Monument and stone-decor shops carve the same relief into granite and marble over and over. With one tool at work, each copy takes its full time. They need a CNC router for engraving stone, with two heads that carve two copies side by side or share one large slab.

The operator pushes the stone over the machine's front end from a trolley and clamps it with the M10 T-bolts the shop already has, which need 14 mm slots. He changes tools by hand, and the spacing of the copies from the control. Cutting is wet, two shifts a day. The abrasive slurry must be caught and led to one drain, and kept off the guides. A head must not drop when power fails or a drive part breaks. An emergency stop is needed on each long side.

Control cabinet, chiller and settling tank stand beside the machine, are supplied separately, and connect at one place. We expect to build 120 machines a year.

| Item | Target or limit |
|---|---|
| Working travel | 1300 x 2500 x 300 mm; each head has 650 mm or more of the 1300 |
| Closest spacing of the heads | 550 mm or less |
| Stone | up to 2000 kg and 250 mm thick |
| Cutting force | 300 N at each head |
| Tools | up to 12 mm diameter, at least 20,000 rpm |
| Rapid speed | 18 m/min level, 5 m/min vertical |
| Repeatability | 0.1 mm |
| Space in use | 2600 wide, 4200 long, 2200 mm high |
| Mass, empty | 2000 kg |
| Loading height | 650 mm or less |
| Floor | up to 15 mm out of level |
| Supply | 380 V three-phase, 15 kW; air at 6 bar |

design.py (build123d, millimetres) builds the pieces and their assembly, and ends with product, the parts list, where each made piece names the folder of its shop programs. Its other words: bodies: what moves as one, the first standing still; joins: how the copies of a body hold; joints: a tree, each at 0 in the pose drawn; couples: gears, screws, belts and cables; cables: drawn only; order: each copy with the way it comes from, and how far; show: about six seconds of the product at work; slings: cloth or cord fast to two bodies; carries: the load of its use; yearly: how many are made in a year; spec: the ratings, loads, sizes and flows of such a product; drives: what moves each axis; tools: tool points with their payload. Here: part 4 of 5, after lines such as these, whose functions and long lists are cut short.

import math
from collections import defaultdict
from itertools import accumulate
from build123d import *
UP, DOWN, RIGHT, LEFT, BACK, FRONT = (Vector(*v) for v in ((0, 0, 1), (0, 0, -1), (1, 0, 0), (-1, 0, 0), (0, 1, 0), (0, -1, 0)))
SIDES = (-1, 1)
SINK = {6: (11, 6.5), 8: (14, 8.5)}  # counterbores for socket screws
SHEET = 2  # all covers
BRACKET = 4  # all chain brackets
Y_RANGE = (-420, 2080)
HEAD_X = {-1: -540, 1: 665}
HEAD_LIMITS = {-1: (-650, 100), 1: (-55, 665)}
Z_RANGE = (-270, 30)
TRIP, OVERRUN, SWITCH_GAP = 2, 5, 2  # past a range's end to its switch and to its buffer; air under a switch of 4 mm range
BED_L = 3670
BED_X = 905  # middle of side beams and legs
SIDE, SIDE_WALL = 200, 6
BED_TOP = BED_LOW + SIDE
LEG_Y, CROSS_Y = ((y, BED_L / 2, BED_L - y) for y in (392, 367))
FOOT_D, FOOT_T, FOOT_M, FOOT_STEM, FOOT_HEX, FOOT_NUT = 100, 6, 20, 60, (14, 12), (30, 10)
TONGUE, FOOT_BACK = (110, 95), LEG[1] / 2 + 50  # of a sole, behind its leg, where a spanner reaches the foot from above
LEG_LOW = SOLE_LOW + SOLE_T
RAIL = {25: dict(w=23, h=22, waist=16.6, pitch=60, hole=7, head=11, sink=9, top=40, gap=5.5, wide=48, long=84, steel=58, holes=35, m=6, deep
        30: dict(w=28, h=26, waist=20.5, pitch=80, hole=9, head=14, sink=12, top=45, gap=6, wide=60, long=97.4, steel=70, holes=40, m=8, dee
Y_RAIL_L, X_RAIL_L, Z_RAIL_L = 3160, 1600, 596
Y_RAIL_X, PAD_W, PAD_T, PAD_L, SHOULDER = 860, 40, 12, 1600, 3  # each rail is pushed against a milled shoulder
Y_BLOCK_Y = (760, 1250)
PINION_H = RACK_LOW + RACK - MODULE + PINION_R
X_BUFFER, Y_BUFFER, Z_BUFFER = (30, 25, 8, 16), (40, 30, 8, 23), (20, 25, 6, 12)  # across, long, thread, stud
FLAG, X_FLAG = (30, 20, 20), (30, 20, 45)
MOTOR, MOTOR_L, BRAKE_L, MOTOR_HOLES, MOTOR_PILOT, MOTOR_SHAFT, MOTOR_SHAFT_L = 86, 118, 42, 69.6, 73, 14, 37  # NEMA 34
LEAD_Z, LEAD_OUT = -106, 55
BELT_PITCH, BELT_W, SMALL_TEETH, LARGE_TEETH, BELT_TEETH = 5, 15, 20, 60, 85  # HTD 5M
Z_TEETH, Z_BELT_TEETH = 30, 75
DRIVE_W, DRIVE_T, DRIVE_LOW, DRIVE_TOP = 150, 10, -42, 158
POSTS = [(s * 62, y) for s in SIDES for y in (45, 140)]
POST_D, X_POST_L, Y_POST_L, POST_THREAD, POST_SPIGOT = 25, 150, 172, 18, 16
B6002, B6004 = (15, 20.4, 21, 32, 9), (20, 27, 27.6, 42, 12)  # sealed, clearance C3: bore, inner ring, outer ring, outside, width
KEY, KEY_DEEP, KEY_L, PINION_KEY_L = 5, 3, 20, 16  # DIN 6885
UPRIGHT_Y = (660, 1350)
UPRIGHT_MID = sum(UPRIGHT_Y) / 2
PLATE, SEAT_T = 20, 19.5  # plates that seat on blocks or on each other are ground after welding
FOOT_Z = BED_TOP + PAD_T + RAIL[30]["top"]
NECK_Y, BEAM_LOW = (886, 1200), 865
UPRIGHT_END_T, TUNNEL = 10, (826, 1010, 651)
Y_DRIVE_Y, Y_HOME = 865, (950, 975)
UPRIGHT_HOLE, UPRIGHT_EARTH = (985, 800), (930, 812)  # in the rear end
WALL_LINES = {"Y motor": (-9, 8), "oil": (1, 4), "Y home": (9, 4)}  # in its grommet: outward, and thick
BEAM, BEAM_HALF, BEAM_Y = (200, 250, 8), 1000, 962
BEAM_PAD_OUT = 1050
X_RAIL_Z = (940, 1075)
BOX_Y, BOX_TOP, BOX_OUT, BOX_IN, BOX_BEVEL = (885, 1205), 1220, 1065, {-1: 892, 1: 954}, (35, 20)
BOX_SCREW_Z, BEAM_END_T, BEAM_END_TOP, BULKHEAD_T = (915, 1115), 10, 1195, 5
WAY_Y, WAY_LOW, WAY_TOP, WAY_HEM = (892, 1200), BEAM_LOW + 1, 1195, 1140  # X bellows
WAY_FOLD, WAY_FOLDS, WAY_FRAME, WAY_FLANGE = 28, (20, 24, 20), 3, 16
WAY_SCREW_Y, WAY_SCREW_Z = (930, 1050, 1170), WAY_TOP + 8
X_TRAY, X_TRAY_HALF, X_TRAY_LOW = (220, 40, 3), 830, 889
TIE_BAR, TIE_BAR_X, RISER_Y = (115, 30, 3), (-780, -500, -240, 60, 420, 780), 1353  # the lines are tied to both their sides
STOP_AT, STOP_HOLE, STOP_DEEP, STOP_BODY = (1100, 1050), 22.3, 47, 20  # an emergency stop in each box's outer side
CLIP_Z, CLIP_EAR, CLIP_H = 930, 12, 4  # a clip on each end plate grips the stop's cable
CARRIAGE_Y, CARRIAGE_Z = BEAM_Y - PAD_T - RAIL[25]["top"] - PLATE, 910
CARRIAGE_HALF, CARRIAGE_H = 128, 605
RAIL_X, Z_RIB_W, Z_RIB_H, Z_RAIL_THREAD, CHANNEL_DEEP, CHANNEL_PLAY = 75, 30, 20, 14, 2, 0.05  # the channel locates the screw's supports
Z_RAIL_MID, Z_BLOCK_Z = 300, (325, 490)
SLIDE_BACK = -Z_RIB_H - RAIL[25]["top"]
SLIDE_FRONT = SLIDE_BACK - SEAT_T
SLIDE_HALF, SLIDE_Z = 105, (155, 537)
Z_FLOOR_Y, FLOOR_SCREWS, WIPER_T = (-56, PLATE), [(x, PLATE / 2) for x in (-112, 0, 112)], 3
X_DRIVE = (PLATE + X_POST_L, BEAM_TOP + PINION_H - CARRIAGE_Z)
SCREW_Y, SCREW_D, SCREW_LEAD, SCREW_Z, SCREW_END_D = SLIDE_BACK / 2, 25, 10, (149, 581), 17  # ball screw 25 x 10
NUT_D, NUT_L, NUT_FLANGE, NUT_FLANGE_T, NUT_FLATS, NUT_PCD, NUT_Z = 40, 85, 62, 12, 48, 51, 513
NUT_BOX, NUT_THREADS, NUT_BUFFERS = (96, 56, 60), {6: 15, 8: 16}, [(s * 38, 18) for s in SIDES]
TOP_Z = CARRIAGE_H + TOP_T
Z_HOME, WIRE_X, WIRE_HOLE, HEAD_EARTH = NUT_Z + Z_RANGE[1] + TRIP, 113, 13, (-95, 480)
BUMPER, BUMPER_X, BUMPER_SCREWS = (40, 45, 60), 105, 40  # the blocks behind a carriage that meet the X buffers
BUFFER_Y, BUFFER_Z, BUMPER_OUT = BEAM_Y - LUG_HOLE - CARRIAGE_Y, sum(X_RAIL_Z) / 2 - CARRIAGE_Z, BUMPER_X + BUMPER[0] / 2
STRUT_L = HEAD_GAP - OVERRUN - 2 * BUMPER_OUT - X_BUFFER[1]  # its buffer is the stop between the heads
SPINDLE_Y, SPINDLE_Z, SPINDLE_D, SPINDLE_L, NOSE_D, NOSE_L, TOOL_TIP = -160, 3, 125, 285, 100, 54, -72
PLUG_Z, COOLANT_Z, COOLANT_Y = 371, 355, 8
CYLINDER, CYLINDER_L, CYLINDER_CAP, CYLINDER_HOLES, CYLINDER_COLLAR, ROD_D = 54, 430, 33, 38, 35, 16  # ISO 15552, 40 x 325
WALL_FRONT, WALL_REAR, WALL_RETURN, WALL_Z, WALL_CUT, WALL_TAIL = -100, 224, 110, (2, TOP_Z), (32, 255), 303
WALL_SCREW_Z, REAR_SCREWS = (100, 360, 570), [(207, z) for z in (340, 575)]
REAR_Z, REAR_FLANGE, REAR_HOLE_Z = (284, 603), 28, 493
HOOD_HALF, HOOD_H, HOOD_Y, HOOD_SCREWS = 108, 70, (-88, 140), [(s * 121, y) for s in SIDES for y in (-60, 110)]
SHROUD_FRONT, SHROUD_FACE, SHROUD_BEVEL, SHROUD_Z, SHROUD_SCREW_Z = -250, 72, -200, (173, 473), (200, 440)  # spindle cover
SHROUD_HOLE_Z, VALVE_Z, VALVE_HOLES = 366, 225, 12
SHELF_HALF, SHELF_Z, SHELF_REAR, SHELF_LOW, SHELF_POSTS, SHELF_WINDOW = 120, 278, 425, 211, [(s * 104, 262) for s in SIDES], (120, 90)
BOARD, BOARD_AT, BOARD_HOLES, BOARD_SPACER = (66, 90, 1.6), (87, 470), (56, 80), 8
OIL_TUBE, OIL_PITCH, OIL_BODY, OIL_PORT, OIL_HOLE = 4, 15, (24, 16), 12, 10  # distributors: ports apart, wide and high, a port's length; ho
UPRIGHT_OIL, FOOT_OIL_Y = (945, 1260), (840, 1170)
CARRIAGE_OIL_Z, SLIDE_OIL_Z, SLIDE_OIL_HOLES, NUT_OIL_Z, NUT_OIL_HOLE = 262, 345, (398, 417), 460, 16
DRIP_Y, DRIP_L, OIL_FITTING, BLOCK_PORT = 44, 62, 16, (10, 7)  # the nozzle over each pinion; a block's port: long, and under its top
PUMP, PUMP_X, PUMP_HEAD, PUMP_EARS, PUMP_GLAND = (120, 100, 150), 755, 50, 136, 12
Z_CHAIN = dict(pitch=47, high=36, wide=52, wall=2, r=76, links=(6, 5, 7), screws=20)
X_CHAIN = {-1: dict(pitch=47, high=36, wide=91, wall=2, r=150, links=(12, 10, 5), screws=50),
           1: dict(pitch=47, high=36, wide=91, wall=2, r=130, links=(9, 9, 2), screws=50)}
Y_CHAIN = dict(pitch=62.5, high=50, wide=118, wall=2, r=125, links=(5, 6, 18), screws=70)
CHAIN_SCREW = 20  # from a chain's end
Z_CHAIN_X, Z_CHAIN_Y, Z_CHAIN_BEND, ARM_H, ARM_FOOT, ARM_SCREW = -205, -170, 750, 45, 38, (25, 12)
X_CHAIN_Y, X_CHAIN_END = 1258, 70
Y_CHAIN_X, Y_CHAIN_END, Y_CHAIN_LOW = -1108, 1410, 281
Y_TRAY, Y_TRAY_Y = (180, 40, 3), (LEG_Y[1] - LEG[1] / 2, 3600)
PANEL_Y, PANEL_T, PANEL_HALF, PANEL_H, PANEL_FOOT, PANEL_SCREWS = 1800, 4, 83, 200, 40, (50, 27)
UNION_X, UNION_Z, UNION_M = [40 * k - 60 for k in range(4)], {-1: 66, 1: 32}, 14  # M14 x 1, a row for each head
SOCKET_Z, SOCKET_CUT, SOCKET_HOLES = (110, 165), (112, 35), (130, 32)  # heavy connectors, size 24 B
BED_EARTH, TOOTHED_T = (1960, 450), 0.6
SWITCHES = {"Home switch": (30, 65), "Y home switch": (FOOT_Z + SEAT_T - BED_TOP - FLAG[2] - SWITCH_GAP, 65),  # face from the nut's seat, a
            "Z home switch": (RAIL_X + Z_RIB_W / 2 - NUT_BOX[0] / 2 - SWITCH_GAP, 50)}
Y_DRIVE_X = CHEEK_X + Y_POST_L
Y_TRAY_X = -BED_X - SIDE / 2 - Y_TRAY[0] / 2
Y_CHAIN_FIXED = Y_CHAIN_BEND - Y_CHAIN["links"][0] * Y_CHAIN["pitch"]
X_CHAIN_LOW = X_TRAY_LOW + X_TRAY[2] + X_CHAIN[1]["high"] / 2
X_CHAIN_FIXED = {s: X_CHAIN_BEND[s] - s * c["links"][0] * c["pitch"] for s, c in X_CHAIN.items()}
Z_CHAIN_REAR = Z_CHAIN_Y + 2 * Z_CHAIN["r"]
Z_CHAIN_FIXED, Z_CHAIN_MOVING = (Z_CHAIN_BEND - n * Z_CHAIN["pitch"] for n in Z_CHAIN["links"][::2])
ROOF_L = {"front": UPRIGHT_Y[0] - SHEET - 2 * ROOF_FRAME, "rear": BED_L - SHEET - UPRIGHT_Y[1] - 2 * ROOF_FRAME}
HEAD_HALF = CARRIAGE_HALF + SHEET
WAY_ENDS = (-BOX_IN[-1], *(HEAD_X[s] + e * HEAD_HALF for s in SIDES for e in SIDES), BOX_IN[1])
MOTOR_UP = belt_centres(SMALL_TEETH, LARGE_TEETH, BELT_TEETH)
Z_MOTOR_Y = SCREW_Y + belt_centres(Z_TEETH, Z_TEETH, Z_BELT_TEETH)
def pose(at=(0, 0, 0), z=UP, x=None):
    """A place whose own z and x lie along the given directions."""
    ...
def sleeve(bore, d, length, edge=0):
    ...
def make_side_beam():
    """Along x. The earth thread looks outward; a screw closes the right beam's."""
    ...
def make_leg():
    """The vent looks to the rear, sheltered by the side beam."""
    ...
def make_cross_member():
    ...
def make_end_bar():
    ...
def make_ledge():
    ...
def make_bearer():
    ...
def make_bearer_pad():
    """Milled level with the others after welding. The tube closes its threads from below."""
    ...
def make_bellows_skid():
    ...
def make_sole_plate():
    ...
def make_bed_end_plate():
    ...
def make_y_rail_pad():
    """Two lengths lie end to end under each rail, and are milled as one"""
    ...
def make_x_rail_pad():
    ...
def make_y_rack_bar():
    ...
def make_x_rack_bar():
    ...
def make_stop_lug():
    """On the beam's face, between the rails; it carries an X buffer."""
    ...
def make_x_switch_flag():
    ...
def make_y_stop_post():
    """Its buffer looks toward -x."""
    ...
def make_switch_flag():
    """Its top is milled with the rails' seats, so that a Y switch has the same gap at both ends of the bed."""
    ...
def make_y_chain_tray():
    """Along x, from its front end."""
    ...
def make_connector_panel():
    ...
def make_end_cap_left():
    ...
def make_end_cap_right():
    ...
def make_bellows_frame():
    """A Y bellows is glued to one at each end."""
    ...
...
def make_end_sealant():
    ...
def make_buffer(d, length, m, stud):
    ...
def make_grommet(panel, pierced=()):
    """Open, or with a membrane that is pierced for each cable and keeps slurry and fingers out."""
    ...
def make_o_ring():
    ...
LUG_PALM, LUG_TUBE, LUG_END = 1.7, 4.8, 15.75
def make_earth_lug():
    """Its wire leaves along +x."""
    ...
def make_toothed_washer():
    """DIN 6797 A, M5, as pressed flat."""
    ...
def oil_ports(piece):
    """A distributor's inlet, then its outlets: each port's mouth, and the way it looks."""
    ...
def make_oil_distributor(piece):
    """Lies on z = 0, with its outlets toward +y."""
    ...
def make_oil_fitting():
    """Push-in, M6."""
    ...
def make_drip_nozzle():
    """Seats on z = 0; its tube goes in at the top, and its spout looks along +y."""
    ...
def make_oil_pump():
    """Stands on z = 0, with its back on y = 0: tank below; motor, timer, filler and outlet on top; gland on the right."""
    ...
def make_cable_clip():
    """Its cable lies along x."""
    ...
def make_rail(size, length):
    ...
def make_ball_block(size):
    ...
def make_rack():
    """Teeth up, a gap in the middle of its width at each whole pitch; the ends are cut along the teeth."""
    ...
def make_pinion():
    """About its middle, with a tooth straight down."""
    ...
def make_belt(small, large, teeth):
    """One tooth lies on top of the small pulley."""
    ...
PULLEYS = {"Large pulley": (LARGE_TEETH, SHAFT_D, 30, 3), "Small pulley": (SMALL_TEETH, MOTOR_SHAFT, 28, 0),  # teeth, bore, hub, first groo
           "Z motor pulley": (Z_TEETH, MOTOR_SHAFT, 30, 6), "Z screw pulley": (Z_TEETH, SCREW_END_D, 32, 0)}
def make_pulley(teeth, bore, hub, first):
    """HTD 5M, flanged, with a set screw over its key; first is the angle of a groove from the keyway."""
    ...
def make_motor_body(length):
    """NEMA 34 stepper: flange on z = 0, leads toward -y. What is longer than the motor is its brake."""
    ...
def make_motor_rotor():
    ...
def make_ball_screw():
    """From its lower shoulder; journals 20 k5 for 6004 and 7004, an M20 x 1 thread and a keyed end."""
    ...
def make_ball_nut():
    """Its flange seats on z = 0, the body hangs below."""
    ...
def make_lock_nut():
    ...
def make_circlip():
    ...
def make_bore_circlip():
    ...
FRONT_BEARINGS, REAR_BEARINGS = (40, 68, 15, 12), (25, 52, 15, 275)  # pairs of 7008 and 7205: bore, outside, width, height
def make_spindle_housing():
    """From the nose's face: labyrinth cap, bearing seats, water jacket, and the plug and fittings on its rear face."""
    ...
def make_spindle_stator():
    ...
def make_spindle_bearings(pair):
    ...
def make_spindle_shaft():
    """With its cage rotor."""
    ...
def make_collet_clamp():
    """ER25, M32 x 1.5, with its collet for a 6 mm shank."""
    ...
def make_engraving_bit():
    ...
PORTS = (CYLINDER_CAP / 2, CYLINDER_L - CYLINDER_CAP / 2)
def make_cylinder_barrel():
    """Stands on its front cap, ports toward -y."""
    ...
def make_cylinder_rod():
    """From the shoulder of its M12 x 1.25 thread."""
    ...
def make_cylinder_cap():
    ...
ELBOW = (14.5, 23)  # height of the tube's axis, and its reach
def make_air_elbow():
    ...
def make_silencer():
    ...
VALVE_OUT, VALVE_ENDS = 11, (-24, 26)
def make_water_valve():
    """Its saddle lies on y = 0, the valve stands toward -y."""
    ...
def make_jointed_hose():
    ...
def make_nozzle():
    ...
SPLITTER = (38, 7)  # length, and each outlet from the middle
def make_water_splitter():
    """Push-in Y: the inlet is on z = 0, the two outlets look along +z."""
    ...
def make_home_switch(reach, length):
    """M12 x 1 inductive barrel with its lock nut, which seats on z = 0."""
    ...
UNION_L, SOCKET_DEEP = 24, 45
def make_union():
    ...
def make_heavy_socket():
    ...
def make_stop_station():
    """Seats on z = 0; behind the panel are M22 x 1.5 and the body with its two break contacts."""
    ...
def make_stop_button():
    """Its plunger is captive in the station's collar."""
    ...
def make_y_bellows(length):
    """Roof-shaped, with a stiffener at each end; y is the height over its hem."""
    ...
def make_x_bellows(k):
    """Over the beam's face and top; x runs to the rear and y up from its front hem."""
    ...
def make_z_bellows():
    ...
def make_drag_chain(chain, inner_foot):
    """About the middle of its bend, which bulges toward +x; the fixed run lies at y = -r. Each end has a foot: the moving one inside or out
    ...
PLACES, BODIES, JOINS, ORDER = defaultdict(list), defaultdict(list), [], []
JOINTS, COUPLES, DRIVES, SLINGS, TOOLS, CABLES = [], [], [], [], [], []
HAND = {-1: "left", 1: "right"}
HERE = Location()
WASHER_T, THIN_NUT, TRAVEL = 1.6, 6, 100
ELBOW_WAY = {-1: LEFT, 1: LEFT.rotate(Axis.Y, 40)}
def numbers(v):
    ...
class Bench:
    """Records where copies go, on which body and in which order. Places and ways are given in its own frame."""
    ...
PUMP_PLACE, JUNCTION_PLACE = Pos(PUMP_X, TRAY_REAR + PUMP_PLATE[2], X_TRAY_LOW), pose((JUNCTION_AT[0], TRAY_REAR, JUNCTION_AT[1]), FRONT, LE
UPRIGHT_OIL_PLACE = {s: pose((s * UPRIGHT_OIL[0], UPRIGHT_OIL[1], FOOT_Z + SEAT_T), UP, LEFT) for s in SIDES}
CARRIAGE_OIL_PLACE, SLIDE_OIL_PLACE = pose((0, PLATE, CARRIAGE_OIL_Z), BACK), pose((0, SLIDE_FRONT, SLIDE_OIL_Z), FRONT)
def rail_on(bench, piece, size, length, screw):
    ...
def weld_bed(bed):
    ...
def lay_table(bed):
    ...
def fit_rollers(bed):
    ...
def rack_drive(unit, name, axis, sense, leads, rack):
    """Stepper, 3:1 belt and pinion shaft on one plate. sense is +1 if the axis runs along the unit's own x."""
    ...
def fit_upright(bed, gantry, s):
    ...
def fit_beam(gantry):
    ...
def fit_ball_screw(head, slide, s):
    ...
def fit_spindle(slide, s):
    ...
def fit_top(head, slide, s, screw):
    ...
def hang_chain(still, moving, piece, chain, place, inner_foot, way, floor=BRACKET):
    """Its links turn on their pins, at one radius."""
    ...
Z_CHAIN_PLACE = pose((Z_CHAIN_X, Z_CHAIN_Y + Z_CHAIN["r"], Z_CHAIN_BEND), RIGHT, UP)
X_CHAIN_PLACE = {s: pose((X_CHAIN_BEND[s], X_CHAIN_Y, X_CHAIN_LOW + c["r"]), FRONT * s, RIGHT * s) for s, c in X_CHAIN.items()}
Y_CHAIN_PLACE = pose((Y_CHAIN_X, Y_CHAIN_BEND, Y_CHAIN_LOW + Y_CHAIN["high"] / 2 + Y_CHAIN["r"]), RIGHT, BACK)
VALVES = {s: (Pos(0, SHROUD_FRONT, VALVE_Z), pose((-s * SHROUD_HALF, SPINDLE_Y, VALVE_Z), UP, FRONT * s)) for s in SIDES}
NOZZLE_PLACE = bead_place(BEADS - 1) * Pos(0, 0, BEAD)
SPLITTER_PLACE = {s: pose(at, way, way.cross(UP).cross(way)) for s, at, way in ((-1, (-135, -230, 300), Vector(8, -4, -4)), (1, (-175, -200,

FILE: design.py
def cover_head(head, slide, s):
    shroud = slide.aside()
    cover = shroud.put("Spindle cover", HERE, UP)
    shroud.weld("Spindle cover lid", Pos(0, 0, SHROUD_Z[1]), UP, cover)
    shroud.clinch(cover, 5, on_side(-SLIDE_HALF, arm_screws(MOVING_ARM)), RIGHT)
    shroud.clinch(cover, 4, on_face(SHROUD_FRONT + SHEET, FRONT_VALVE_SCREWS), BACK)
    for e in SIDES:
        shroud.clinch(cover, 4, on_side(e * SLIDE_HALF, SIDE_VALVE_SCREWS), LEFT * e)
    slide.mount(f"{HAND[s]} spindle cover", shroud, FRONT)
    for e in SIDES:
        slide.screw("Button screw M5x10", [(e * SHROUD_HALF, SLIDE_BACK - PLATE / 2, z) for z in SHROUD_SCREW_Z], RIGHT * e)
    slide.fit("Grommet", [(-SHROUD_HALF, SPINDLE_Y, SHROUD_HOLE_Z)], LEFT)
    for place in VALVES[s]:
        valve = slide.at(place)
        valve.step(valve.lay("Water valve", HERE) + valve.lay("Jointed hose", HERE) + valve.lay("Nozzle", NOZZLE_PLACE), FRONT)
        valve.screw("Button screw M4x8", [(e * VALVE_HOLES, -3, 0) for e in SIDES], FRONT)
    slide.put("Moving chain arm", Pos(MOVING_ARM), LEFT)
    slide.screw("Button screw M5x10", on_side(MOVING_ARM[0] - BRACKET, arm_screws(MOVING_ARM)), LEFT)

    for e in SIDES:
        wall = head.aside()
        wall.clinch(wall.put(f"Head wall {HAND[e]}", HERE, UP), 5, on_side(e * CARRIAGE_HALF, wall_nuts(e)), LEFT * e)
        head.mount(f"{HAND[e]} wall of the {HAND[s]} head", wall, [RIGHT * e * 25, UP * 700])
        head.screw("Button screw M5x10", on_side(e * HEAD_HALF, [(PLATE / 2, z) for z in WALL_SCREW_Z]), RIGHT * e)
        head.screw("Button screw M5x8", on_side(e * HEAD_HALF, REAR_SCREWS), RIGHT * e)
    head.fit("Grommet", [(0, WALL_REAR, REAR_HOLE_Z)], BACK)
    head.put("Chain shelf", HERE, [BACK * 6, UP * 450])
    head.screw("Screw M8x20", on_face(WALL_REAR + BRACKET, SHELF_POSTS), BACK)
    head.fit("Home switch", on_level(SHELF_Z + BRACKET, [X_HOME] + [HEAD_SWITCH] * (s < 0)), UP)
    if s > 0:
        head.put("Striker", HERE, UP)
        head.bolt("Button screw M5x16", on_level(SHELF_Z + 2 * BRACKET, shelf_holes(-1)), UP, 2 * BRACKET)
    hood = head.aside(Pos(0, 0, TOP_Z))
    arch = hood.put("Hood", HERE, UP)
    for y, way in ((HOOD_Y[0] + SHEET, FRONT), (HOOD_Y[1] - SHEET, BACK)):
        hood.weld("Hood end", pose((0, y, 0), way, UP.cross(way)), way, arch)
    head.mount(f"{HAND[s]} hood", hood, UP)
    head.screw("Button screw M5x10", on_level(TOP_Z + SHEET, HOOD_SCREWS), UP)


HEAD = {s: Pos(HEAD_X[s], CARRIAGE_Y, CARRIAGE_Z) for s in SIDES}


def fit_head(gantry, s, rack):
    head = gantry.at(HEAD[s], f"{HAND[s]} head")
    slide = head.at(body=f"{HAND[s]} slide")
    # Each X range holds while the other head is HEAD_GAP away or more; the controller and the striker's switch see to that, and the strut's buffer stops them if both fail
    head.joint(f"X {HAND[s]}", gantry.body, (0, PLATE + RAIL[25]["top"], X_RAIL_Z[0] - CARRIAGE_Z), RIGHT, [x - HEAD_X[s] for x in HEAD_LIMITS[s]])
    slide.joint(f"Z {HAND[s]}", head.body, (0, SCREW_Y, NUT_Z), UP, Z_RANGE)
    carriage = head.aside()
    carriage.put("Carriage plate", HERE, FRONT)
    floor = carriage.put("Z floor", HERE, DOWN)
    carriage.screw("Button screw M5x10", on_level(-SHEET, FLOOR_SCREWS), DOWN)
    for e in SIDES:
        carriage.put("Buffer block", pose((e * BUMPER_X, PLATE, BUFFER_Z), BACK), BACK)
        carriage.screw("Screw M8x25", on_face(SINK[8][1], [p for p in BUMPER_BOLTS if p[0] * e > 0]), FRONT)
        if e < 0 < s:
            carriage.fit("Buffer strut", [(-BUMPER_OUT, BUFFER_Y, BUFFER_Z)], LEFT)
            carriage.screw("Screw M8x50", [(BUMPER[0] - BUMPER_OUT, BUFFER_Y, BUFFER_Z)], RIGHT)
            carriage.fit("X buffer", [(-BUMPER_OUT - STRUT_L, BUFFER_Y, BUFFER_Z)], LEFT)
    carriage.distributor("Head oil distributor", CARRIAGE_OIL_PLACE)
    carriage.fit("Shelf post", on_face(PLATE, SHELF_POSTS), BACK)
    carriage.screw("Screw M8x25", on_face(SINK[8][1], SHELF_POSTS), FRONT)
    head.mount(f"{HAND[s]} carriage", carriage, FRONT * 300)
    head.screw("Screw M6x20", on_face(SINK[6][1], X_BLOCK_SCREWS), FRONT)
    unit = head.aside(pose((0, *X_DRIVE), BACK, LEFT))
    rack_drive(unit, f"X {HAND[s]}", f"X {HAND[s]}", -1, LEFT, rack)
    unit.fit("X drive post", on_level(-X_POST_L, POSTS), UP, DOWN)
    unit.screw("Screw M8x25", on_level(DRIVE_T, POSTS), UP, "Washer M8")
    head.mount(f"{HAND[s]} X drive", unit, UP * 450)
    head.screw("Screw M8x25", on_face(SINK[8][1], X_POSTS), FRONT)
    head.fit("Board spacer", on_face(PLATE, BOARD_SCREWS), BACK)
    head.put("Sensor board", pose((BOARD_AT[0], PLATE + BOARD_SPACER, BOARD_AT[1]), BACK, LEFT), BACK)
    head.screw("Screw M3x16", on_face(PLATE + BOARD_SPACER + BOARD[2], BOARD_SCREWS), BACK)
    head.earth((HEAD_EARTH[0], PLATE, HEAD_EARTH[1]), BACK, UP, "Button screw M5x12")
    rear = head.aside()
    sheet = rear.put("Rear cover", HERE, UP)
    for e in SIDES:
        rear.clinch(sheet, 5, on_side(e * (CARRIAGE_HALF - SHEET), REAR_SCREWS), LEFT * e)
    head.mount(f"{HAND[s]} rear cover", rear, UP * 400)
    for e in SIDES:
        rail = head.at(pose((e * RAIL_X, -Z_RIB_H, Z_RAIL_MID), FRONT, UP))
        rail_on(rail, "Z rail", 25, Z_RAIL_L, "Screw M6x25")
        rail.step(rail.at(body=slide.body).lay("X and Z block", *[pose((z - Z_RAIL_MID, 0, 0), UP, inlet) for z, inlet in zip(Z_BLOCK_Z, (RIGHT, LEFT))]), RIGHT)
    screw = fit_ball_screw(head, slide, s)
    head.fit("Z home switch", [(RAIL_X + Z_RIB_W / 2, -Z_RIB_H / 2, Z_HOME)], RIGHT)
    fit_spindle(slide, s)
    head.put("Z wiper", HERE, DOWN, "glue", floor)
    fit_top(head, slide, s, screw)
    cover_head(head, slide, s)


def close_gantry(bed, gantry):
    between = (gantry.body, "left head", "right head", gantry.body)
    for k, part in enumerate(("left", "middle", "right")):
        SLINGS.append([gantry.at(body=between[max(k, 1)]).put(f"Folding bellows, X {part}", pose((WAY_ENDS[2 * k], WAY_Y[0], WAY_LOW), RIGHT), UP * 400), *between[k:k + 2]])
        for end, way in ((0, RIGHT), (1, LEFT)):
            gantry.at(body=between[k + end]).screw("Button screw M5x8", [(WAY_ENDS[2 * k + end] + way.X * WAY_FRAME, y, WAY_SCREW_Z) for y in WAY_SCREW_Y], way, comes=[way * 10, UP * 100])
    for s in SIDES:
        box = gantry.aside(pose((s * BOX_OUT, BOX_MID, BEAM_LOW), FRONT * s, RIGHT * s))
        wrap = box.put(f"Box wrap {HAND[s]}", HERE, UP)
        for e in SIDES:
            box.weld(f"Box face {HAND[s]}", Pos(0, 0, e * (BOX_HALF + SHEET / 2)), UP * e, wrap)
        stop = box.at(pose((0, STOP_AT[1] - BEAM_LOW, s * (BOX_MID - STOP_AT[0])), RIGHT, UP))
        stop.step(stop.lay("Stop station", HERE) + stop.lay("Stop button", HERE), UP)
        stop.fit("Stop nut", [(0, 0, -SHEET)], DOWN)
        gantry.mount(f"{HAND[s]} beam box", box, RIGHT * s)
        for y, way in zip(BOX_Y, (FRONT, BACK)):
            gantry.screw("Button screw M5x10", [(s * (BEAM_HALF + BEAM_END_T / 2), y, z) for z in BOX_SCREW_Z], way)
        head = gantry.at(HEAD[s], f"{HAND[s]} head")
        hang_chain(gantry, head.body, f"Cable drag chain, X {HAND[s]}", X_CHAIN[s], X_CHAIN_PLACE[s], s < 0, RIGHT * s * 900, X_TRAY[2])
        head.put("Fixed chain arm", Pos(FIXED_ARM), LEFT)
        head.screw("Button screw M5x10", on_side(FIXED_ARM[0] - BRACKET, arm_screws(FIXED_ARM)), LEFT)
        hang_chain(head, f"{HAND[s]} slide", "Cable drag chain, Z slide", Z_CHAIN, Z_CHAIN_PLACE, True, UP * 400)
        head.at(body=f"{HAND[s]} slide").put("Water splitter", SPLITTER_PLACE[s], FRONT)
    panel = bed.at(Pos(Y_TRAY_X, PANEL_Y, Y_CHAIN_LOW))
    panel.put("Connector panel", HERE, UP)
    panel.bolt("Button screw M5x16", [(e * PANEL_SCREWS[0], PANEL_SCREWS[1], PANEL_T) for e in SIDES], UP, PANEL_T + Y_TRAY[2])
    for piece, y, way in (("Hose union", 0, FRONT), ("Union nut", PANEL_T, BACK)):
        panel.fit(piece, [(x, y, z) for x in UNION_X for z in UNION_Z.values()], way)
    panel.fit("Heavy socket", [(0, 0, z) for z in SOCKET_Z], FRONT)
    panel.screw("Button screw M4x8", [(a * SOCKET_HOLES[0] / 2, -4, z + b * SOCKET_HOLES[1] / 2) for z in SOCKET_Z for a in SIDES for b in SIDES], FRONT)
    hang_chain(bed, gantry.body, "Cable drag chain, Y gantry", Y_CHAIN, Y_CHAIN_PLACE, False, BACK * 400, Y_TRAY[2])
    bed.screw("Button screw M5x8", [(BED_X + SIDE / 2, BED_L - BED_EARTH[0], BED_EARTH[1])], RIGHT)
    bed.earth((-BED_X - SIDE / 2, *BED_EARTH), LEFT, FRONT, "Button screw M5x8")


def build():
    bed, gantry = Bench("bed"), Bench("gantry")
    weld_bed(bed)
    feet = [(s * BED_X, y + FOOT_BACK) for s in SIDES for y in LEG_Y]
    bed.fit("Levelling foot", on_level(0, feet), UP, DOWN)
    bed.fit("Foot nut", on_level(LEG_LOW, feet), UP)
    gantry.joint("Y", bed.body, (Y_RAIL_X, UPRIGHT_MID, FOOT_Z), BACK, Y_RANGE)
    lay_table(bed)
    fit_rollers(bed)
    for s in SIDES:
        fit_upright(bed, gantry, s)
    for s, rack in zip(SIDES, fit_beam(gantry)):
        fit_head(gantry, s, rack)
    close_gantry(bed, gantry)


build()



ORANGE, VIOLET, LEAD, SLATE, EARTH = "#e2481c plastic", "#5a4f96 plastic", "black rubber", "#55585e plastic", "#9cb82c plastic"
HEAD_LINES = {"spindle": (12, ORANGE), "feed": (8, SLATE), "return": (8, SLATE), "water": (8, ORANGE), "earth": (4, EARTH), "X motor": (8, LEAD), "sensors": (5, SLATE), "Z motor": (8, LEAD), "air": (8, None)}
LINES = {**HEAD_LINES, "Y motor": (WALL_LINES["Y motor"][1], LEAD), "Y home": (WALL_LINES["Y home"][1], SLATE), "Y earth": (4, EARTH), "stop": (5, SLATE)}
OIL, OIL_LANES, OIL_LAYER = "#d8c890 plastic", {"carriage oil": 3, "slide oil": 19}, 9  # in an X chain: across, and inward of the other lines
AIR_COLOUR = {-1: "#4a58a8 plastic", 1: "#d8201c plastic"}
LINE_GAP, LAYER, PUMP_LAYER, LINE_BEND = 1.5, 8, 1.8, 3.2  # the pump's lead in layers, bends in diameters
LANE = {name: end - d / 2 - 42 for (name, (d, _)), end in zip(LINES.items(), accumulate(d + LINE_GAP for d, _ in LINES.values()))}
Z_LANE = {"spindle": (10, 0), "feed": (-3, 5), "return": (-3, -5), "water": (-14, 7), "slide oil": (-14, -7)}  # across the chain, and outward
HOSES = ("feed", "return", "water", "air")
REAR_LANE = {"Z motor": (0, 6), "X motor": (0, -7), "earth": (0, -13.5), "sensors": (10, -1), "X home": (10, 5), "heads": (7, 11), "carriage oil": (-9, 8)}  # in the rear grommet
PLUGS, PLUG_H = {"sensors": (0, -34), "X home": (0, 0), "heads": (0, 17), "Z home": (0, 34)}, 7  # on the sensor board


def corners(body, *points, frame=HERE, r=None):
    return [(body, (frame * Pos(Vector(p))).position, r) for p in points]


def round_chain(body, chain, place, across, outward):
    r = chain["r"] + outward
    return corners(body, (r, -r, across), (r, r, across), frame=place, r=r)


def lay_cable(d, finish, way):
    """Straight from corner to corner, with a bend at each."""
    through = [(way[0][0], way[0][1], (way[1][1] - way[0][1]).normalized())]
    for (_, before, _), (body, at, r), (_, after, _) in zip(way, way[1:], way[2:]):
        a, b, r = (at - before).normalized(), (after - at).normalized(), r or LINE_BEND * d
        half = math.radians(a.get_angle(b)) / 2
        if half > 0.01:
            tangent = r * math.tan(half)
            bend = [(at - a * tangent, a), (at + (b - a).normalized() * (r / math.cos(half) - r), (a + b).normalized()), (at + b * tangent, b)]
            through += [(body, p, heading) for p, heading in (bend if half > 0.4 else bend[::2]) if (p - through[-1][1]).length > 1]
    through.append((way[-1][0], way[-1][1], (way[-1][1] - way[-2][1]).normalized()))
    CABLES.append({"d": d, "finish": finish, "through": [[body, numbers(p), numbers(heading)] for body, p, heading in through]})


def to_gantry(name, s, level=None):
    """From the connector panel through the Y chain, and up behind the left upright. Each side has a layer of its own, and the oil pump a third."""
    across, low = LANE[name] - 13, Y_CHAIN_LOW + Y_CHAIN["high"] / 2
    x, y, level = Y_CHAIN_X + across, RISER_Y + s * LAYER, level or X_CHAIN_LOW + 41 - across
    if name in HOSES:
        start = Vector(Y_TRAY_X + UNION_X[HOSES.index(name)], PANEL_Y + UNION_L, Y_CHAIN_LOW + UNION_Z[s])
    else:
        start = Vector(x + 11, PANEL_Y + SOCKET_DEEP, Y_CHAIN_LOW + SOCKET_Z[s < 0] - LAYER * (s > 1))
    return (corners("bed", start, start + BACK * 130, (x, Y_CHAIN_FIXED - 50, low - s * LAYER)) + round_chain("bed", Y_CHAIN, Y_CHAIN_PLACE, across, s * LAYER)
            + corners("gantry", (x, y, low + 2 * Y_CHAIN["r"] + s * LAYER), (x, y, level))), y, level


def to_head(name, s):
    """Along the tray, through an X chain and up, on the right head through the shelf."""
    (way, y, level), lane = to_gantry(name, s), LANE[name]
    turn = (-100 - 1.2 * lane,) * 2 if s < 0 else (150, 330)
    rise = Vector(15 * s, X_CHAIN_Y + lane - CARRIAGE_Y, X_CHAIN_LOW + 2 * X_CHAIN[s]["r"] - CARRIAGE_Z)
    return (way + corners("gantry", (turn[0], y, level), (turn[1], X_CHAIN_Y + lane, X_CHAIN_LOW)) + round_chain("gantry", X_CHAIN[s], X_CHAIN_PLACE[s], -s * lane, 0)
            + corners(f"{HAND[s]} head", rise, frame=HEAD[s])), rise.X, rise.Y


def wire_head(s):
    head, slide = (lambda *points, r=None, body=body: corners(f"{HAND[s]} {body}", *points, frame=HEAD[s], r=r) for body in ("head", "slide"))
    plug = {name: Vector(BOARD_AT[0] - x, PLATE + BOARD_SPACER + BOARD[2] + PLUG_H, BOARD_AT[1] + y) for name, (x, y) in PLUGS.items()}
    inward = lambda name, y: (REAR_LANE[name][0], y, REAR_HOLE_Z + REAR_LANE[name][1])
    lug = Vector(HEAD_EARTH[0], PLATE + TOOTHED_T + LUG_TUBE / 2, HEAD_EARTH[1] + LUG_END)
    x_motor = Vector(LEAD_OUT, X_DRIVE[0] + LEAD_Z, X_DRIVE[1] + MOTOR_UP)
    inside = {"Z motor": [inward("Z motor", Z_MOTOR_Y + LEAD_OUT)], "X motor": [inward("X motor", 185), (105, 135, 425), x_motor + RIGHT * 55, x_motor],
              "sensors": [inward("sensors", 185), (62, 150, plug["sensors"].Z + 22), plug["sensors"] + BACK * 60, plug["sensors"]],
              "earth": [inward("earth", 185), (lug.X, 130, lug.Z + 35), lug + UP * 35, lug]}
    on_splitter = lambda x, z: (SPLITTER_PLACE[s] * Pos(x, 0, z)).position
    on_spindle = {"spindle": Vector(-34, SPINDLE_Y, SPINDLE_Z + PLUG_Z), **{name: Vector(-58, SPINDLE_Y + e * COOLANT_Y, SPINDLE_Z + COOLANT_Z) for name, e in zip(HOSES, SIDES)}}
    elbow = Vector(0, SPINDLE_Y - CYLINDER / 2 - ELBOW[0], TOP_Z + PORTS[0]) + ELBOW_WAY[s] * ELBOW[1]
    for name, (d, finish) in HEAD_LINES.items():
        way, x, y = to_head(name, s)
        if name in inside:
            way += head((x, y, inward(name, 0)[2]), inward(name, 275), *inside[name])
        elif name == "air" and s < 0:
            way += head((x, y, 600), (-142, 240, elbow.Z), (-142, -120, elbow.Z), elbow + LEFT * 80, elbow)
        elif name == "air":
            way += head((x, y, 425), (-142, y, 425), (-142, -100, 425), (-142, -100, 520)) + head(elbow + ELBOW_WAY[s] * 160, r=55) + head(elbow)
        else:
            across, outward = Z_LANE[name]
            side, z = Z_CHAIN_X + across, 392 + outward
            way += head((x, y, z), (across - 150, y, z), (across - 150, 170, z), (side, 70, z), (side, Z_CHAIN_REAR + outward, z)) + round_chain(f"{HAND[s]} head", Z_CHAIN, HEAD[s] * Z_CHAIN_PLACE, across, outward)
            if name == "water":
                way += slide((side, Z_CHAIN_Y - outward, 398), on_splitter(0, -18), on_splitter(0, 0))
            else:
                end = on_spindle[name]
                way += slide((side, Z_CHAIN_Y - outward, end.Z), (-HEAD_HALF, end.Y, end.Z), end)
        lay_cable(d, finish or AIR_COLOUR[s], way)
    front, side = ((place * Pos(0, -VALVE_OUT, VALVE_ENDS[1])).position for place in VALVES[s])
    arches = ([(-55, -272, 345), front + UP * 94, front], [(30, -290, 272), (105, -235, 305), side + UP * 59, side]) if s < 0 else ([(-80, -268, 358), front + UP * 70, front], [side + UP * 40, side])
    for e, arch in zip((1, -1), arches):
        lay_cable(8, VIOLET, slide(on_splitter(e * SPLITTER[1], SPLITTER[0]), on_splitter(e * SPLITTER[1], SPLITTER[0] + 30), *arch))
    reach, long = SWITCHES["Home switch"]
    for name, at, x in [("X home", X_HOME, 22), ("heads", HEAD_SWITCH, 34)][:1 + (s < 0)]:
        tail = Vector(*at, SHELF_Z + BRACKET - reach + long)
        lay_cable(4, SLATE, head(tail, tail + UP * 40, (x, 268, 420), (x, 268, inward(name, 0)[2]), inward(name, 240), inward(name, 180), plug[name] + BACK * 110, plug[name]))
    tail = Vector(NUT_BOX[0] / 2 + SWITCH_GAP + SWITCHES["Z home switch"][1], -Z_RIB_H / 2, Z_HOME)
    lay_cable(4, SLATE, head(tail, (WIRE_X, tail.Y, Z_HOME), (WIRE_X, 80, Z_HOME), (plug["Z home"].X, 80, plug["Z home"].Z), plug["Z home"], r=12))
    if s < 0:  # a thin lead bonds the spindle's nose to the head, from a screw of the chain; its tags are left off
        across, outward = -21, 9.5
        x = Z_CHAIN_X + across
        lay_cable(3, "#d8d0c4 plastic", head((Z_CHAIN_X - Z_CHAIN["screws"] / 2, Z_CHAIN_REAR + 13, Z_CHAIN_FIXED + CHAIN_SCREW), (x, Z_CHAIN_REAR + outward, Z_CHAIN_FIXED + 70))
                  + round_chain("left head", Z_CHAIN, HEAD[s] * Z_CHAIN_PLACE, across, outward)
                  + slide((x, Z_CHAIN_Y - outward, 410), (x, Z_CHAIN_Y - 30, 360), (-165, -200, 300), (-75, SPINDLE_Y, 25), (-NOSE_D / 2, SPINDLE_Y, 20)))


def wire_upright(s):
    """The left one's lines turn off under the others; the right one's come along the tray."""
    motor = Vector(s * (Y_DRIVE_X + LEAD_Z), Y_DRIVE_Y + LEAD_OUT, BED_TOP + PINION_H + MOTOR_UP)
    switch = Vector(s * Y_HOME[0], Y_HOME[1], BED_TOP + FLAG[2] + SWITCH_GAP + SWITCHES["Y home switch"][1])
    for name, low, inside in (("Y motor", 880, [motor + BACK * 270, motor]), ("Y home", 868, [switch + Vector(0, 230, 40), switch + UP * 40, switch])):
        way, y, level = to_gantry(name, s, low * (s < 0))
        x, z = s * (UPRIGHT_HOLE[0] + WALL_LINES[name][0]), UPRIGHT_HOLE[1]
        lay_cable(*LINES[name], way + corners("gantry", (x, y, level), (x, y + 65, level), (x, y + 65, z), (x, UPRIGHT_Y[1] - 50, z), *inside))
    way, y, level = to_gantry("Y earth", s, 857 * (s < 0))
    lug = Vector(s * UPRIGHT_EARTH[0], UPRIGHT_Y[1] + TOOTHED_T + LUG_TUBE / 2, UPRIGHT_EARTH[1] + LUG_END)
    lay_cable(*LINES["Y earth"], way + corners("gantry", (lug.X - 50, y, level), (lug.X, lug.Y, level), lug))


def wire_stop(s):
    """Under the beam box, up between its pad and its side, and through the clip."""
    way, y, level = to_gantry("stop", s, 846 * (s < 0))
    x, terminals = s * (BEAM_PAD_OUT + BOX_OUT - SHEET) / 2, Vector(s * (BOX_OUT - STOP_DEEP + 8), STOP_AT[0], STOP_AT[1] - STOP_BODY / 2)
    down = [(x, y, level), (x, y, 846)] * (s > 0)
    clip = Vector(s * (BEAM_HALF + BEAM_END_T + CLIP_H), terminals.Y, CLIP_Z)
    lay_cable(*LINES["stop"], way + corners("gantry", *down, (x, clip.Y, 846), (x, clip.Y, 882), clip + DOWN * 25, clip + UP * 35, terminals + DOWN * 35, terminals))


def wire_bed():
    pin = Vector(Y_TRAY_X + 51, PANEL_Y + SOCKET_DEEP, Y_CHAIN_LOW + SOCKET_Z[1] + 9)
    lug = Vector(-BED_X - SIDE / 2 - TOOTHED_T - LUG_TUBE / 2, BED_EARTH[0] - LUG_END, BED_EARTH[1])
    lay_cable(4, EARTH, corners("bed", pin, pin + BACK * 25, lug + FRONT * 25, lug))


def mouths(piece, place):
    """A distributor's inlet, then its outlets from left to right."""
    inlet, *outlets = ((place * Pos(mouth)).position for mouth, _ in oil_ports(piece))
    return [inlet] + sorted(outlets, key=lambda p: p.X)


def oil_upright(s, feed):
    """From the junction's line to the distributor, and on to both blocks and the pinion."""
    gantry = lambda *points: corners("gantry", *[(s * x, y, z) for x, y, z in points])
    inlet, *outlets = (Vector(s * p.X, p.Y, p.Z) for p in mouths("Upright oil distributor", UPRIGHT_OIL_PLACE[s]))
    rear, pinion, front = outlets[::s]
    x, (_, y, level), z = UPRIGHT_HOLE[0] + WALL_LINES["oil"][0], feed[-1][1], UPRIGHT_HOLE[1]
    lay_cable(OIL_TUBE, OIL, feed + gantry((x, y, level), (x, y + 30, level), (x, y + 30, z), (x, inlet.Y + 28, z), inlet + BACK * 28, inlet))
    port, reach = FOOT_Z - BLOCK_PORT[1], RAIL[30]["long"] / 2 + BLOCK_PORT[0]
    to_block = lambda k, z: [(Y_RAIL_X, FOOT_OIL_Y[k], z), (Y_RAIL_X, FOOT_OIL_Y[k], port), (Y_RAIL_X, Y_BLOCK_Y[k] - SIDES[k] * reach, port)]
    drip = Vector(Y_DRIVE_X - DRIP_L, Y_DRIVE_Y, BED_TOP + PINION_H + DRIP_Y)
    for way in ([rear, rear + FRONT * 25, (Y_RAIL_X, 1205, 705), *to_block(1, 705)],
                [pinion, pinion + FRONT * 40, (925, 1175, 730), (925, 1040, 730), (842, 975, 730), (842, drip.Y, 730), (842, drip.Y, drip.Z), drip],
                [front, front + FRONT * 40, (938, 1175, 745), (938, 1045, 745), (822, 975, 745), (822, FOOT_OIL_Y[0], 745), (822, FOOT_OIL_Y[0], 697), *to_block(0, 697)]):
        lay_cable(OIL_TUBE, OIL, gantry(*way))


def oil_head(s, feeds):
    """Through the X chain to the carriage's distributor, and on through the Z chain to the slide's; from these to eight blocks, pinion and ball nut."""
    head, slide = (lambda *points, body=body: corners(f"{HAND[s]} {body}", *points, frame=HEAD[s]) for body in ("head", "slide"))
    on_carriage, on_slide = (mouths("Head oil distributor", place) for place in (CARRIAGE_OIL_PLACE, SLIDE_OIL_PLACE))
    for k, ((name, lane), feed) in enumerate(zip(OIL_LANES.items(), feeds)):
        (_, y, level), turn, low = feed[-1][1], X_CHAIN_FIXED[s] - s * (58 - 8 * k), X_CHAIN_LOW + OIL_LAYER
        over = [(turn, y, level)] + [(turn, y, 1020), (turn, X_CHAIN_Y + lane, 1020)] * (s < 0) + [(turn, X_CHAIN_Y + lane, level)] * (s > 0)
        x, y = -25 * s, X_CHAIN_Y + lane - CARRIAGE_Y
        way = (feed + corners("gantry", *over, (turn, X_CHAIN_Y + lane, low)) + round_chain("gantry", X_CHAIN[s], X_CHAIN_PLACE[s], -s * lane, -OIL_LAYER)
               + head((x, y, X_CHAIN_LOW + 2 * X_CHAIN[s]["r"] - OIL_LAYER - CARRIAGE_Z)))
        if name in REAR_LANE:
            grommet, inlet = Vector(REAR_LANE[name][0], WALL_REAR, REAR_HOLE_Z + REAR_LANE[name][1]), on_carriage[0]
            way += head((x, y, grommet.Z + 15), grommet + Vector(0, 60, 15), grommet + BACK * 25, grommet + FRONT * 70, (-25, 138, 430), (-25, 36, 430), inlet + UP * 40, inlet)
        else:
            (across, outward), inlet = Z_LANE[name], on_slide[0]
            side, z, through = Z_CHAIN_X + across, 376, Vector(-SHROUD_HALF, SPINDLE_Y + 12, SHROUD_HOLE_Z + 2)
            way += (head((x, y, z), (x, y + 35, z), (across - 150, y + 35, z), (across - 150, 170, z), (side, 70, z), (side, Z_CHAIN_REAR + outward, z))
                    + round_chain(f"{HAND[s]} head", Z_CHAIN, HEAD[s] * Z_CHAIN_PLACE, across, outward)
                    + slide((side, Z_CHAIN_Y - outward, 400), (side, through.Y + 5, through.Z), through + LEFT * 30, through + RIGHT * 25, (-60, inlet.Y, 298), (0, inlet.Y, 298), inlet))
        lay_cable(OIL_TUBE, OIL, way)
    reach, y = RAIL[25]["long"] / 2 + BLOCK_PORT[0], PLATE + BLOCK_PORT[1]
    low, high = (z - CARRIAGE_Z for z in X_RAIL_Z)
    for outlet, (x, z) in zip(on_carriage[1:], ((-9.5, high), (-3, low), (3, low), (9.5, high))):
        lay_cable(OIL_TUBE, OIL, head(outlet, outlet + DOWN * 12, (x, y, high + 25), (x, y, z), (math.copysign(RAIL_X - reach, x), y, z)))
    outlet, drip = on_carriage[-1], Vector(0, X_DRIVE[0] - DRIP_L, X_DRIVE[1] + DRIP_Y)
    lay_cable(OIL_TUBE, OIL, head(outlet, outlet + DOWN * 20, outlet + Vector(0, 32, -20), drip + FRONT * 35, drip))
    y, bow = SLIDE_BACK + BLOCK_PORT[1], SLIDE_FRONT - 26
    for outlet, e, k in zip(on_slide[1:3] + on_slide[4:], (-1, -1, 1, 1), (0, 1, 1, 0)):
        z = SLIDE_OIL_HOLES[k]
        lay_cable(OIL_TUBE, OIL, slide(outlet, (outlet.X, outlet.Y, z), (e * RAIL_X, bow, z), (e * RAIL_X, y, z), (e * RAIL_X, y, Z_BLOCK_Z[k] - SIDES[k] * reach)))
    outlet = on_slide[3]
    lay_cable(OIL_TUBE, OIL, slide(outlet, outlet + UP * 25, (0, bow, 425), (0, bow, NUT_OIL_Z), (0, SLIDE_BACK - OIL_FITTING, NUT_OIL_Z)))


def lay_oil():
    """The pump's lead and outlet, and the junction's six lines along the tray's rear flange."""
    on_pump = lambda *p: (PUMP_PLACE * Pos(*p)).position
    gland, spout = on_pump(PUMP[0] / 2 + PUMP_GLAND, PUMP[1] / 2, PUMP[2] - PUMP_HEAD / 2), on_pump(-PUMP[0] / 4, PUMP[1] / 2, PUMP[2] + OIL_PORT)
    way, y, level = to_gantry("stop", PUMP_LAYER)
    lay_cable(*LINES["stop"], way + corners("gantry", (gland.X + 35, y, level), (gland.X + 35, gland.Y, level), gland + RIGHT * 35, gland))
    inlet, *outlets = mouths("Oil junction", JUNCTION_PLACE)
    lay_cable(OIL_TUBE, OIL, corners("gantry", spout, spout + UP * 25, (inlet.X, inlet.Y, spout.Z + 25), inlet))
    feeds = [corners("gantry", outlet, outlet + DOWN * (16 + 6 * min(k, 4))) for k, outlet in enumerate(outlets)]
    for k, s in enumerate(SIDES):
        oil_head(s, feeds[2 * k:2 * k + 2])
        oil_upright(s, feeds[4 + k])


for hand in SIDES:
    wire_head(hand)
    wire_upright(hand)
    wire_stop(hand)
wire_bed()
lay_oil()


def copies(piece, shape):
    return [place * shape for place in PLACES[piece]]


if __name__ == "__main__":
    assembly = Compound(children=[
        *copies("Folding bellows, Y front", make_y_bellows(ROOF_L["front"])),  # Folding bellows, Y front
        *copies("Folding bellows, Y rear", make_y_bellows(ROOF_L["rear"])),  # Folding bellows, Y rear
        *copies("Folding bellows, X left", make_x_bellows(0)),  # Folding bellows, X left
        *copies("Folding bellows, X middle", make_x_bellows(1)),  # Folding bellows, X middle
        *copies("Folding bellows, X right", make_x_bellows(2)),  # Folding bellows, X right
        *copies("Folding bellows, Z slide", make_z_bellows()),  # Folding bellows, Z slide
        *copies("Cable drag chain, Y gantry", make_drag_chain(Y_CHAIN, False)),  # Cable drag chain, Y gantry
        *copies("Cable drag chain, X left", make_drag_chain(X_CHAIN[-1], True)),  # Cable drag chain, X left
        *copies("Cable drag chain, X right", make_drag_chain(X_CHAIN[1], False)),  # Cable drag chain, X right
        *copies("Cable drag chain, Z slide", make_drag_chain(Z_CHAIN, True)),  # Cable drag chain, Z slide
        *copies("Side beam", make_side_beam()),  # Side beam
        *copies("Bed end plate", make_bed_end_plate()),  # Bed end plate
        *copies("Leg", make_leg()),  # Leg
        *copies("Sole plate", make_sole_plate()),  # Sole plate
        *copies("Y rail pad", make_y_rail_pad()),  # Y rail pad
        *copies("Y rack bar", make_y_rack_bar()),  # Y rack bar
        *copies("Bellows skid", make_bellows_skid()),  # Bellows skid
        *copies("Y stop post", make_y_stop_post()),  # Y stop post
        *copies("Switch flag", make_switch_flag()),  # Switch flag
        *copies("Cross member", make_cross_member()),  # Cross member
        *copies("Bearer", make_bearer()),  # Bearer
        *copies("Bearer pad", make_bearer_pad()),  # Bearer pad
        *copies("End bar", make_end_bar()),  # End bar
        *copies("Ledge", make_ledge()),  # Ledge
        *copies("Fork cheek", make_fork_cheek()),  # Fork cheek
        *copies("Y chain tray", make_y_chain_tray()),  # Y chain tray
        *copies("Levelling foot", make_levelling_foot()),  # Levelling foot

        *copies("Foot nut", make_nut(FOOT_M, *FOOT_NUT)),  # Foot nut
        *copies("Seal spacer", make_seal_spacer()),  # Seal spacer
        *copies("O-ring", make_o_ring()),  # O-ring
        *copies("Trough section", make_trough_section()),  # Trough section
        *copies("Trough middle section", make_trough_middle_section()),  # Trough middle section
        *copies("Trough rear section", make_trough_rear_section()),  # Trough rear section
        *copies("Trough end", make_trough_end()),  # Trough end
        *copies("Drain pipe", make_drain_pipe()),  # Drain pipe
        *copies("Drain elbow", make_drain_elbow()),  # Drain elbow
        *copies("Rim sealant", make_rim_sealant()),  # Rim sealant
        *copies("End sealant", make_end_sealant()),  # End sealant
        *copies("Table riser", make_table_riser()),  # Table riser
        *copies("Middle strip", make_middle_strip()),  # Middle strip
        *copies("Middle facing", make_middle_facing()),  # Middle facing
        *copies("Table strip", make_table_strip()),  # Table strip
        *copies("Table facing", make_table_facing()),  # Table facing
        *copies("Edge strip", make_edge_strip()),  # Edge strip
        *copies("Roller", make_roller()),  # Roller
        *copies("Roller sleeve", make_roller_sleeve()),  # Roller sleeve
        *copies("Axle bolt", make_axle_bolt()),  # Axle bolt
        *copies("Axle nut", make_nut(8, 13, 6.8, 2.4)),  # Axle nut
        *copies("Y rail", make_rail(30, Y_RAIL_L)),  # Y rail
        *copies("Y block", make_ball_block(30)),  # Y block
        *copies("Rack", make_rack()),  # Rack
        *copies("Y buffer", make_buffer(*Y_BUFFER)),  # Y buffer
        *copies("Upright cheek", make_upright_cheek()),  # Upright cheek
        *copies("Upright foot left", make_upright_foot_left()),  # Upright foot left
        *copies("Upright foot right", make_upright_foot_right()),  # Upright foot right
        *copies("Upright rib", make_upright_rib()),  # Upright rib
        *copies("Upright top left", make_upright_top_left()),  # Upright top left
        *copies("Upright top right", make_upright_top_right()),  # Upright top right
        *copies("Upright end", make_upright_end()),  # Upright end
        *copies("Upright rear end", make_upright_rear_end()),  # Upright rear end
        *copies("Y drive post", make_y_drive_post()),  # Y drive post
        *copies("Washer M8", sleeve(8.4, 16, WASHER_T)),  # Washer M8
        *copies("Y home switch", make_home_switch(*SWITCHES["Y home switch"])),  # Y home switch
        *copies("Drive plate", make_drive_plate()),  # Drive plate
        *copies("Bearing housing", make_bearing_housing()),  # Bearing housing
        *copies("Outer ring 6002", sleeve(*B6002[2:], 0.3)),  # Outer ring 6002
        *copies("Inner ring 6002", sleeve(*B6002[:2], B6002[4])),  # Inner ring 6002
        *copies("Bore circlip", make_bore_circlip()),  # Bore circlip
        *copies("Pinion shaft", make_pinion_shaft()),  # Pinion shaft
        *copies("Bearing spacer", make_bearing_spacer()),  # Bearing spacer
        *copies("Pulley spacer", make_pulley_spacer()),  # Pulley spacer
        *copies("Key 20", make_key(KEY_L)),  # Key 20
        *copies("Large pulley", make_pulley(*PULLEYS["Large pulley"])),  # Large pulley
        *copies("Set screw", make_set_screw()),  # Set screw
        *copies("Large washer", sleeve(6.4, 18, WASHER_T)),  # Large washer
        *copies("Key 16", make_key(PINION_KEY_L)),  # Key 16
        *copies("Pinion", make_pinion()),  # Pinion
        *copies("Stepper", make_motor_body(MOTOR_L)),  # Stepper
        *copies("Stepper rotor", make_motor_rotor()),  # Stepper rotor
        *copies("Nut M6", make_nut(6, 10, 5.2, 1.8)),  # Nut M6
        *copies("Small pulley", make_pulley(*PULLEYS["Small pulley"])),  # Small pulley
        *copies("Drive belt", make_belt(SMALL_TEETH, LARGE_TEETH, BELT_TEETH)),  # Drive belt
        *copies("End cap left", make_end_cap_left()),  # End cap left
        *copies("Bellows frame", make_bellows_frame()),  # Bellows frame
        *copies("End cap right", make_end_cap_right()),  # End cap right
        *copies("Wall grommet", make_grommet(UPRIGHT_END_T, WALL_LINES.values())),  # Wall grommet
        *copies("Toothed washer", make_toothed_washer()),  # Toothed washer
        *copies("Earth lug", make_earth_lug()),  # Earth lug
        *copies("Upright cover left", make_upright_cover_left()),  # Upright cover left
        *copies("Clinch nut M5", make_clinch_nut(5)),  # Clinch nut M5
        *copies("Upright cover right", make_upright_cover_right()),  # Upright cover right
        *copies("Beam", make_beam()),  # Beam
        *copies("Beam lip", make_beam_lip()),  # Beam lip
        *copies("Beam rear lip", make_beam_rear_lip()),  # Beam rear lip
        *copies("X chain tray", make_x_chain_tray()),  # X chain tray
        *copies("Tie bar", make_tie_bar()),  # Tie bar
        *copies("X rack bar", make_x_rack_bar()),  # X rack bar
        *copies("X rail pad", make_x_rail_pad()),  # X rail pad
        *copies("Beam pad left", make_beam_pad_left()),  # Beam pad left
        *copies("Beam pad right", make_beam_pad_right()),  # Beam pad right
        *copies("Bulkhead", make_bulkhead()),  # Bulkhead
        *copies("Beam end plate", make_beam_end_plate()),  # Beam end plate
        *copies("Stop lug", make_stop_lug()),  # Stop lug
        *copies("X switch flag", make_x_switch_flag()),  # X switch flag
        *copies("Pump plate", make_pump_plate()),  # Pump plate
        *copies("Oil pump", make_oil_pump()),  # Oil pump
        *copies("Cable clip", make_cable_clip()),  # Cable clip
        *copies("Oil junction", make_oil_distributor("Oil junction")),  # Oil junction
        *copies("Upright oil distributor", make_oil_distributor("Upright oil distributor")),  # Upright oil distributor
        *copies("Head oil distributor", make_oil_distributor("Head oil distributor")),  # Head oil distributor
        *copies("Oil fitting", make_oil_fitting()),  # Oil fitting
        *copies("Drip nozzle", make_drip_nozzle()),  # Drip nozzle
        *copies("Dowel", make_dowel()),  # Dowel
        *copies("X buffer", make_buffer(*X_BUFFER)),  # X buffer
        *copies("X rail", make_rail(25, X_RAIL_L)),  # X rail
        *copies("X and Z block", make_ball_block(25)),  # X and Z block
        *copies("Carriage plate", make_carriage_plate()),  # Carriage plate
        *copies("Buffer block", make_buffer_block()),  # Buffer block
        *copies("Buffer strut", make_buffer_strut()),  # Buffer strut
        *copies("Shelf post", make_shelf_post()),  # Shelf post
        *copies("X drive post", make_x_drive_post()),  # X drive post
        *copies("Board spacer", sleeve(3.2, 6, BOARD_SPACER)),  # Board spacer
        *copies("Sensor board", make_sensor_board()),  # Sensor board
        *copies("Rear cover", make_rear_cover()),  # Rear cover
        *copies("Z rail", make_rail(25, Z_RAIL_L)),  # Z rail
        *copies("Ball screw", make_ball_screw()),  # Ball screw
        *copies("Ball nut", make_ball_nut()),  # Ball nut
        *copies("Nut housing", make_nut_housing()),  # Nut housing
        *copies("Z buffer", make_buffer(*Z_BUFFER)),  # Z buffer
        *copies("Lower support", make_lower_support()),  # Lower support
        *copies("Outer ring 6004", sleeve(*B6004[2:], 0.3)),  # Outer ring 6004
        *copies("Inner ring 6004", sleeve(*B6004[:2], B6004[4])),  # Inner ring 6004
        *copies("Circlip", make_circlip()),  # Circlip
        *copies("Upper support", make_upper_support()),  # Upper support
        *copies("Outer ring 7004", sleeve(*B6004[2:], 0.6)),  # Outer ring 7004
        *copies("Inner ring 7004", sleeve(*B6004[:2], B6004[4], 0.3)),  # Inner ring 7004
        *copies("Screw spacer", make_screw_spacer()),  # Screw spacer
        *copies("Lock nut", make_lock_nut()),  # Lock nut
        *copies("Z home switch", make_home_switch(*SWITCHES["Z home switch"])),  # Z home switch
        *copies("Slide plate", make_slide_plate()),  # Slide plate
        *copies("Z apron", make_z_apron()),  # Z apron
        *copies("Z floor", make_z_floor()),  # Z floor
        *copies("Z wiper", make_z_wiper()),  # Z wiper
        *copies("Spindle clamp", make_spindle_clamp()),  # Spindle clamp
        *copies("Spindle housing", make_spindle_housing()),  # Spindle housing
        *copies("Spindle shaft", make_spindle_shaft()),  # Spindle shaft
        *copies("Spindle stator", make_spindle_stator()),  # Spindle stator
        *copies("Spindle front bearings", make_spindle_bearings(FRONT_BEARINGS)),  # Spindle front bearings
        *copies("Spindle rear bearings", make_spindle_bearings(REAR_BEARINGS)),  # Spindle rear bearings
        *copies("Collet clamp", make_collet_clamp()),  # Collet clamp
        *copies("Engraving bit", make_engraving_bit()),  # Engraving bit
        *copies("Rod bracket", make_rod_bracket()),  # Rod bracket
        *copies("Top plate", make_top_plate()),  # Top plate
        *copies("Braked stepper", make_motor_body(MOTOR_L + BRAKE_L)),  # Braked stepper
        *copies("Braked stepper rotor", make_motor_rotor()),  # Braked stepper rotor
        *copies("Z motor pulley", make_pulley(*PULLEYS["Z motor pulley"])),  # Z motor pulley
        *copies("Cylinder barrel", make_cylinder_barrel()),  # Cylinder barrel
        *copies("Cylinder rod", make_cylinder_rod()),  # Cylinder rod
        *copies("Rod nut", make_nut(12, 18, THIN_NUT)),  # Rod nut
        *copies("Air elbow", make_air_elbow()),  # Air elbow
        *copies("Silencer", make_silencer()),  # Silencer
        *copies("Z screw pulley", make_pulley(*PULLEYS["Z screw pulley"])),  # Z screw pulley
        *copies("Z belt", make_belt(Z_TEETH, Z_TEETH, Z_BELT_TEETH)),  # Z belt
        *copies("Spindle cover", make_spindle_cover()),  # Spindle cover
        *copies("Spindle cover lid", make_spindle_cover_lid()),  # Spindle cover lid
        *copies("Clinch nut M4", make_clinch_nut(4)),  # Clinch nut M4
        *copies("Grommet", make_grommet(SHEET)),  # Grommet
        *copies("Water valve", make_water_valve()),  # Water valve
        *copies("Jointed hose", make_jointed_hose()),  # Jointed hose
        *copies("Nozzle", make_nozzle()),  # Nozzle
        *copies("Moving chain arm", make_moving_chain_arm()),  # Moving chain arm
        *copies("Head wall left", make_head_wall_left()),  # Head wall left
        *copies("Head wall right", make_head_wall_right()),  # Head wall right
        *copies("Chain shelf", make_chain_shelf()),  # Chain shelf
        *copies("Home switch", make_home_switch(*SWITCHES["Home switch"])),  # Home switch
        *copies("Hood", make_hood()),  # Hood
        *copies("Hood end", make_hood_end()),  # Hood end
        *copies("Cylinder cap", make_cylinder_cap()),  # Cylinder cap
        *copies("Striker", make_striker()),  # Striker
        *copies("Nut M5", make_nut(5, 8, 4.7, 1.5)),  # Nut M5
        *copies("Box wrap left", make_box_wrap_left()),  # Box wrap left
        *copies("Box face left", make_box_face_left()),  # Box face left
        *copies("Fixed chain arm", make_fixed_chain_arm()),  # Fixed chain arm
        *copies("Water splitter", make_water_splitter()),  # Water splitter
        *copies("Box wrap right", make_box_wrap_right()),  # Box wrap right
        *copies("Box face right", make_box_face_right()),  # Box face right
        *copies("Tow bracket", make_tow_bracket()),  # Tow bracket
        *copies("Connector panel", make_connector_panel()),  # Connector panel
        *copies("Hose union", make_union()),  # Hose union
        *copies("Union nut", make_nut(UNION_M, 17, 4)),  # Union nut
        *copies("Heavy socket", make_heavy_socket()),  # Heavy socket
        *copies("Stop station", make_stop_station()),  # Stop station
        *copies("Stop button", make_stop_button()),  # Stop button
        *copies("Stop nut", sleeve(22, 29, 6)),  # Stop nut
        *copies("Button screw M4x8", make_button_screw(4, 8)),  # Button screw M4x8
        *copies("Button screw M5x8", make_button_screw(5, 8)),  # Button screw M5x8
        *copies("Button screw M5x10", make_button_screw(5, 10)),  # Button screw M5x10
        *copies("Button screw M5x12", make_button_screw(5, 12)),  # Button screw M5x12
        *copies("Button screw M5x16", make_button_screw(5, 16)),  # Button screw M5x16
        *copies("Button screw M5x20", make_button_screw(5, 20)),  # Button screw M5x20
        *copies("Screw M3x16", make_cap_screw(3, 16)),  # Screw M3x16
        *copies("Screw M5x16", make_cap_screw(5, 16)),  # Screw M5x16
        *copies("Screw M5x25", make_cap_screw(5, 25)),  # Screw M5x25
        *copies("Screw M6x12", make_cap_screw(6, 12)),  # Screw M6x12
        *copies("Screw M6x20", make_cap_screw(6, 20)),  # Screw M6x20
        *copies("Screw M6x25", make_cap_screw(6, 25)),  # Screw M6x25
        *copies("Screw M6x30", make_cap_screw(6, 30)),  # Screw M6x30
        *copies("Screw M8x20", make_cap_screw(8, 20)),  # Screw M8x20
        *copies("Screw M8x25", make_cap_screw(8, 25)),  # Screw M8x25
        *copies("Screw M8x30", make_cap_screw(8, 30)),  # Screw M8x30
        *copies("Screw M8x50", make_cap_screw(8, 50)),  # Screw M8x50
        *copies("Screw M8x60", make_cap_screw(8, 60)),  # Screw M8x60
        *copies("Screw M12x35", make_cap_screw(12, 35)),  # Screw M12x35
    ])

RED, GREY, BLACK = "#c8201e paint", "#4d525e paint", "black plastic"
S235, DC01, INOX, AL6061, AL6063 = "mild steel S235", "steel DC01", "stainless steel 304", "aluminium 6061-T6", "aluminium 6063-T6"
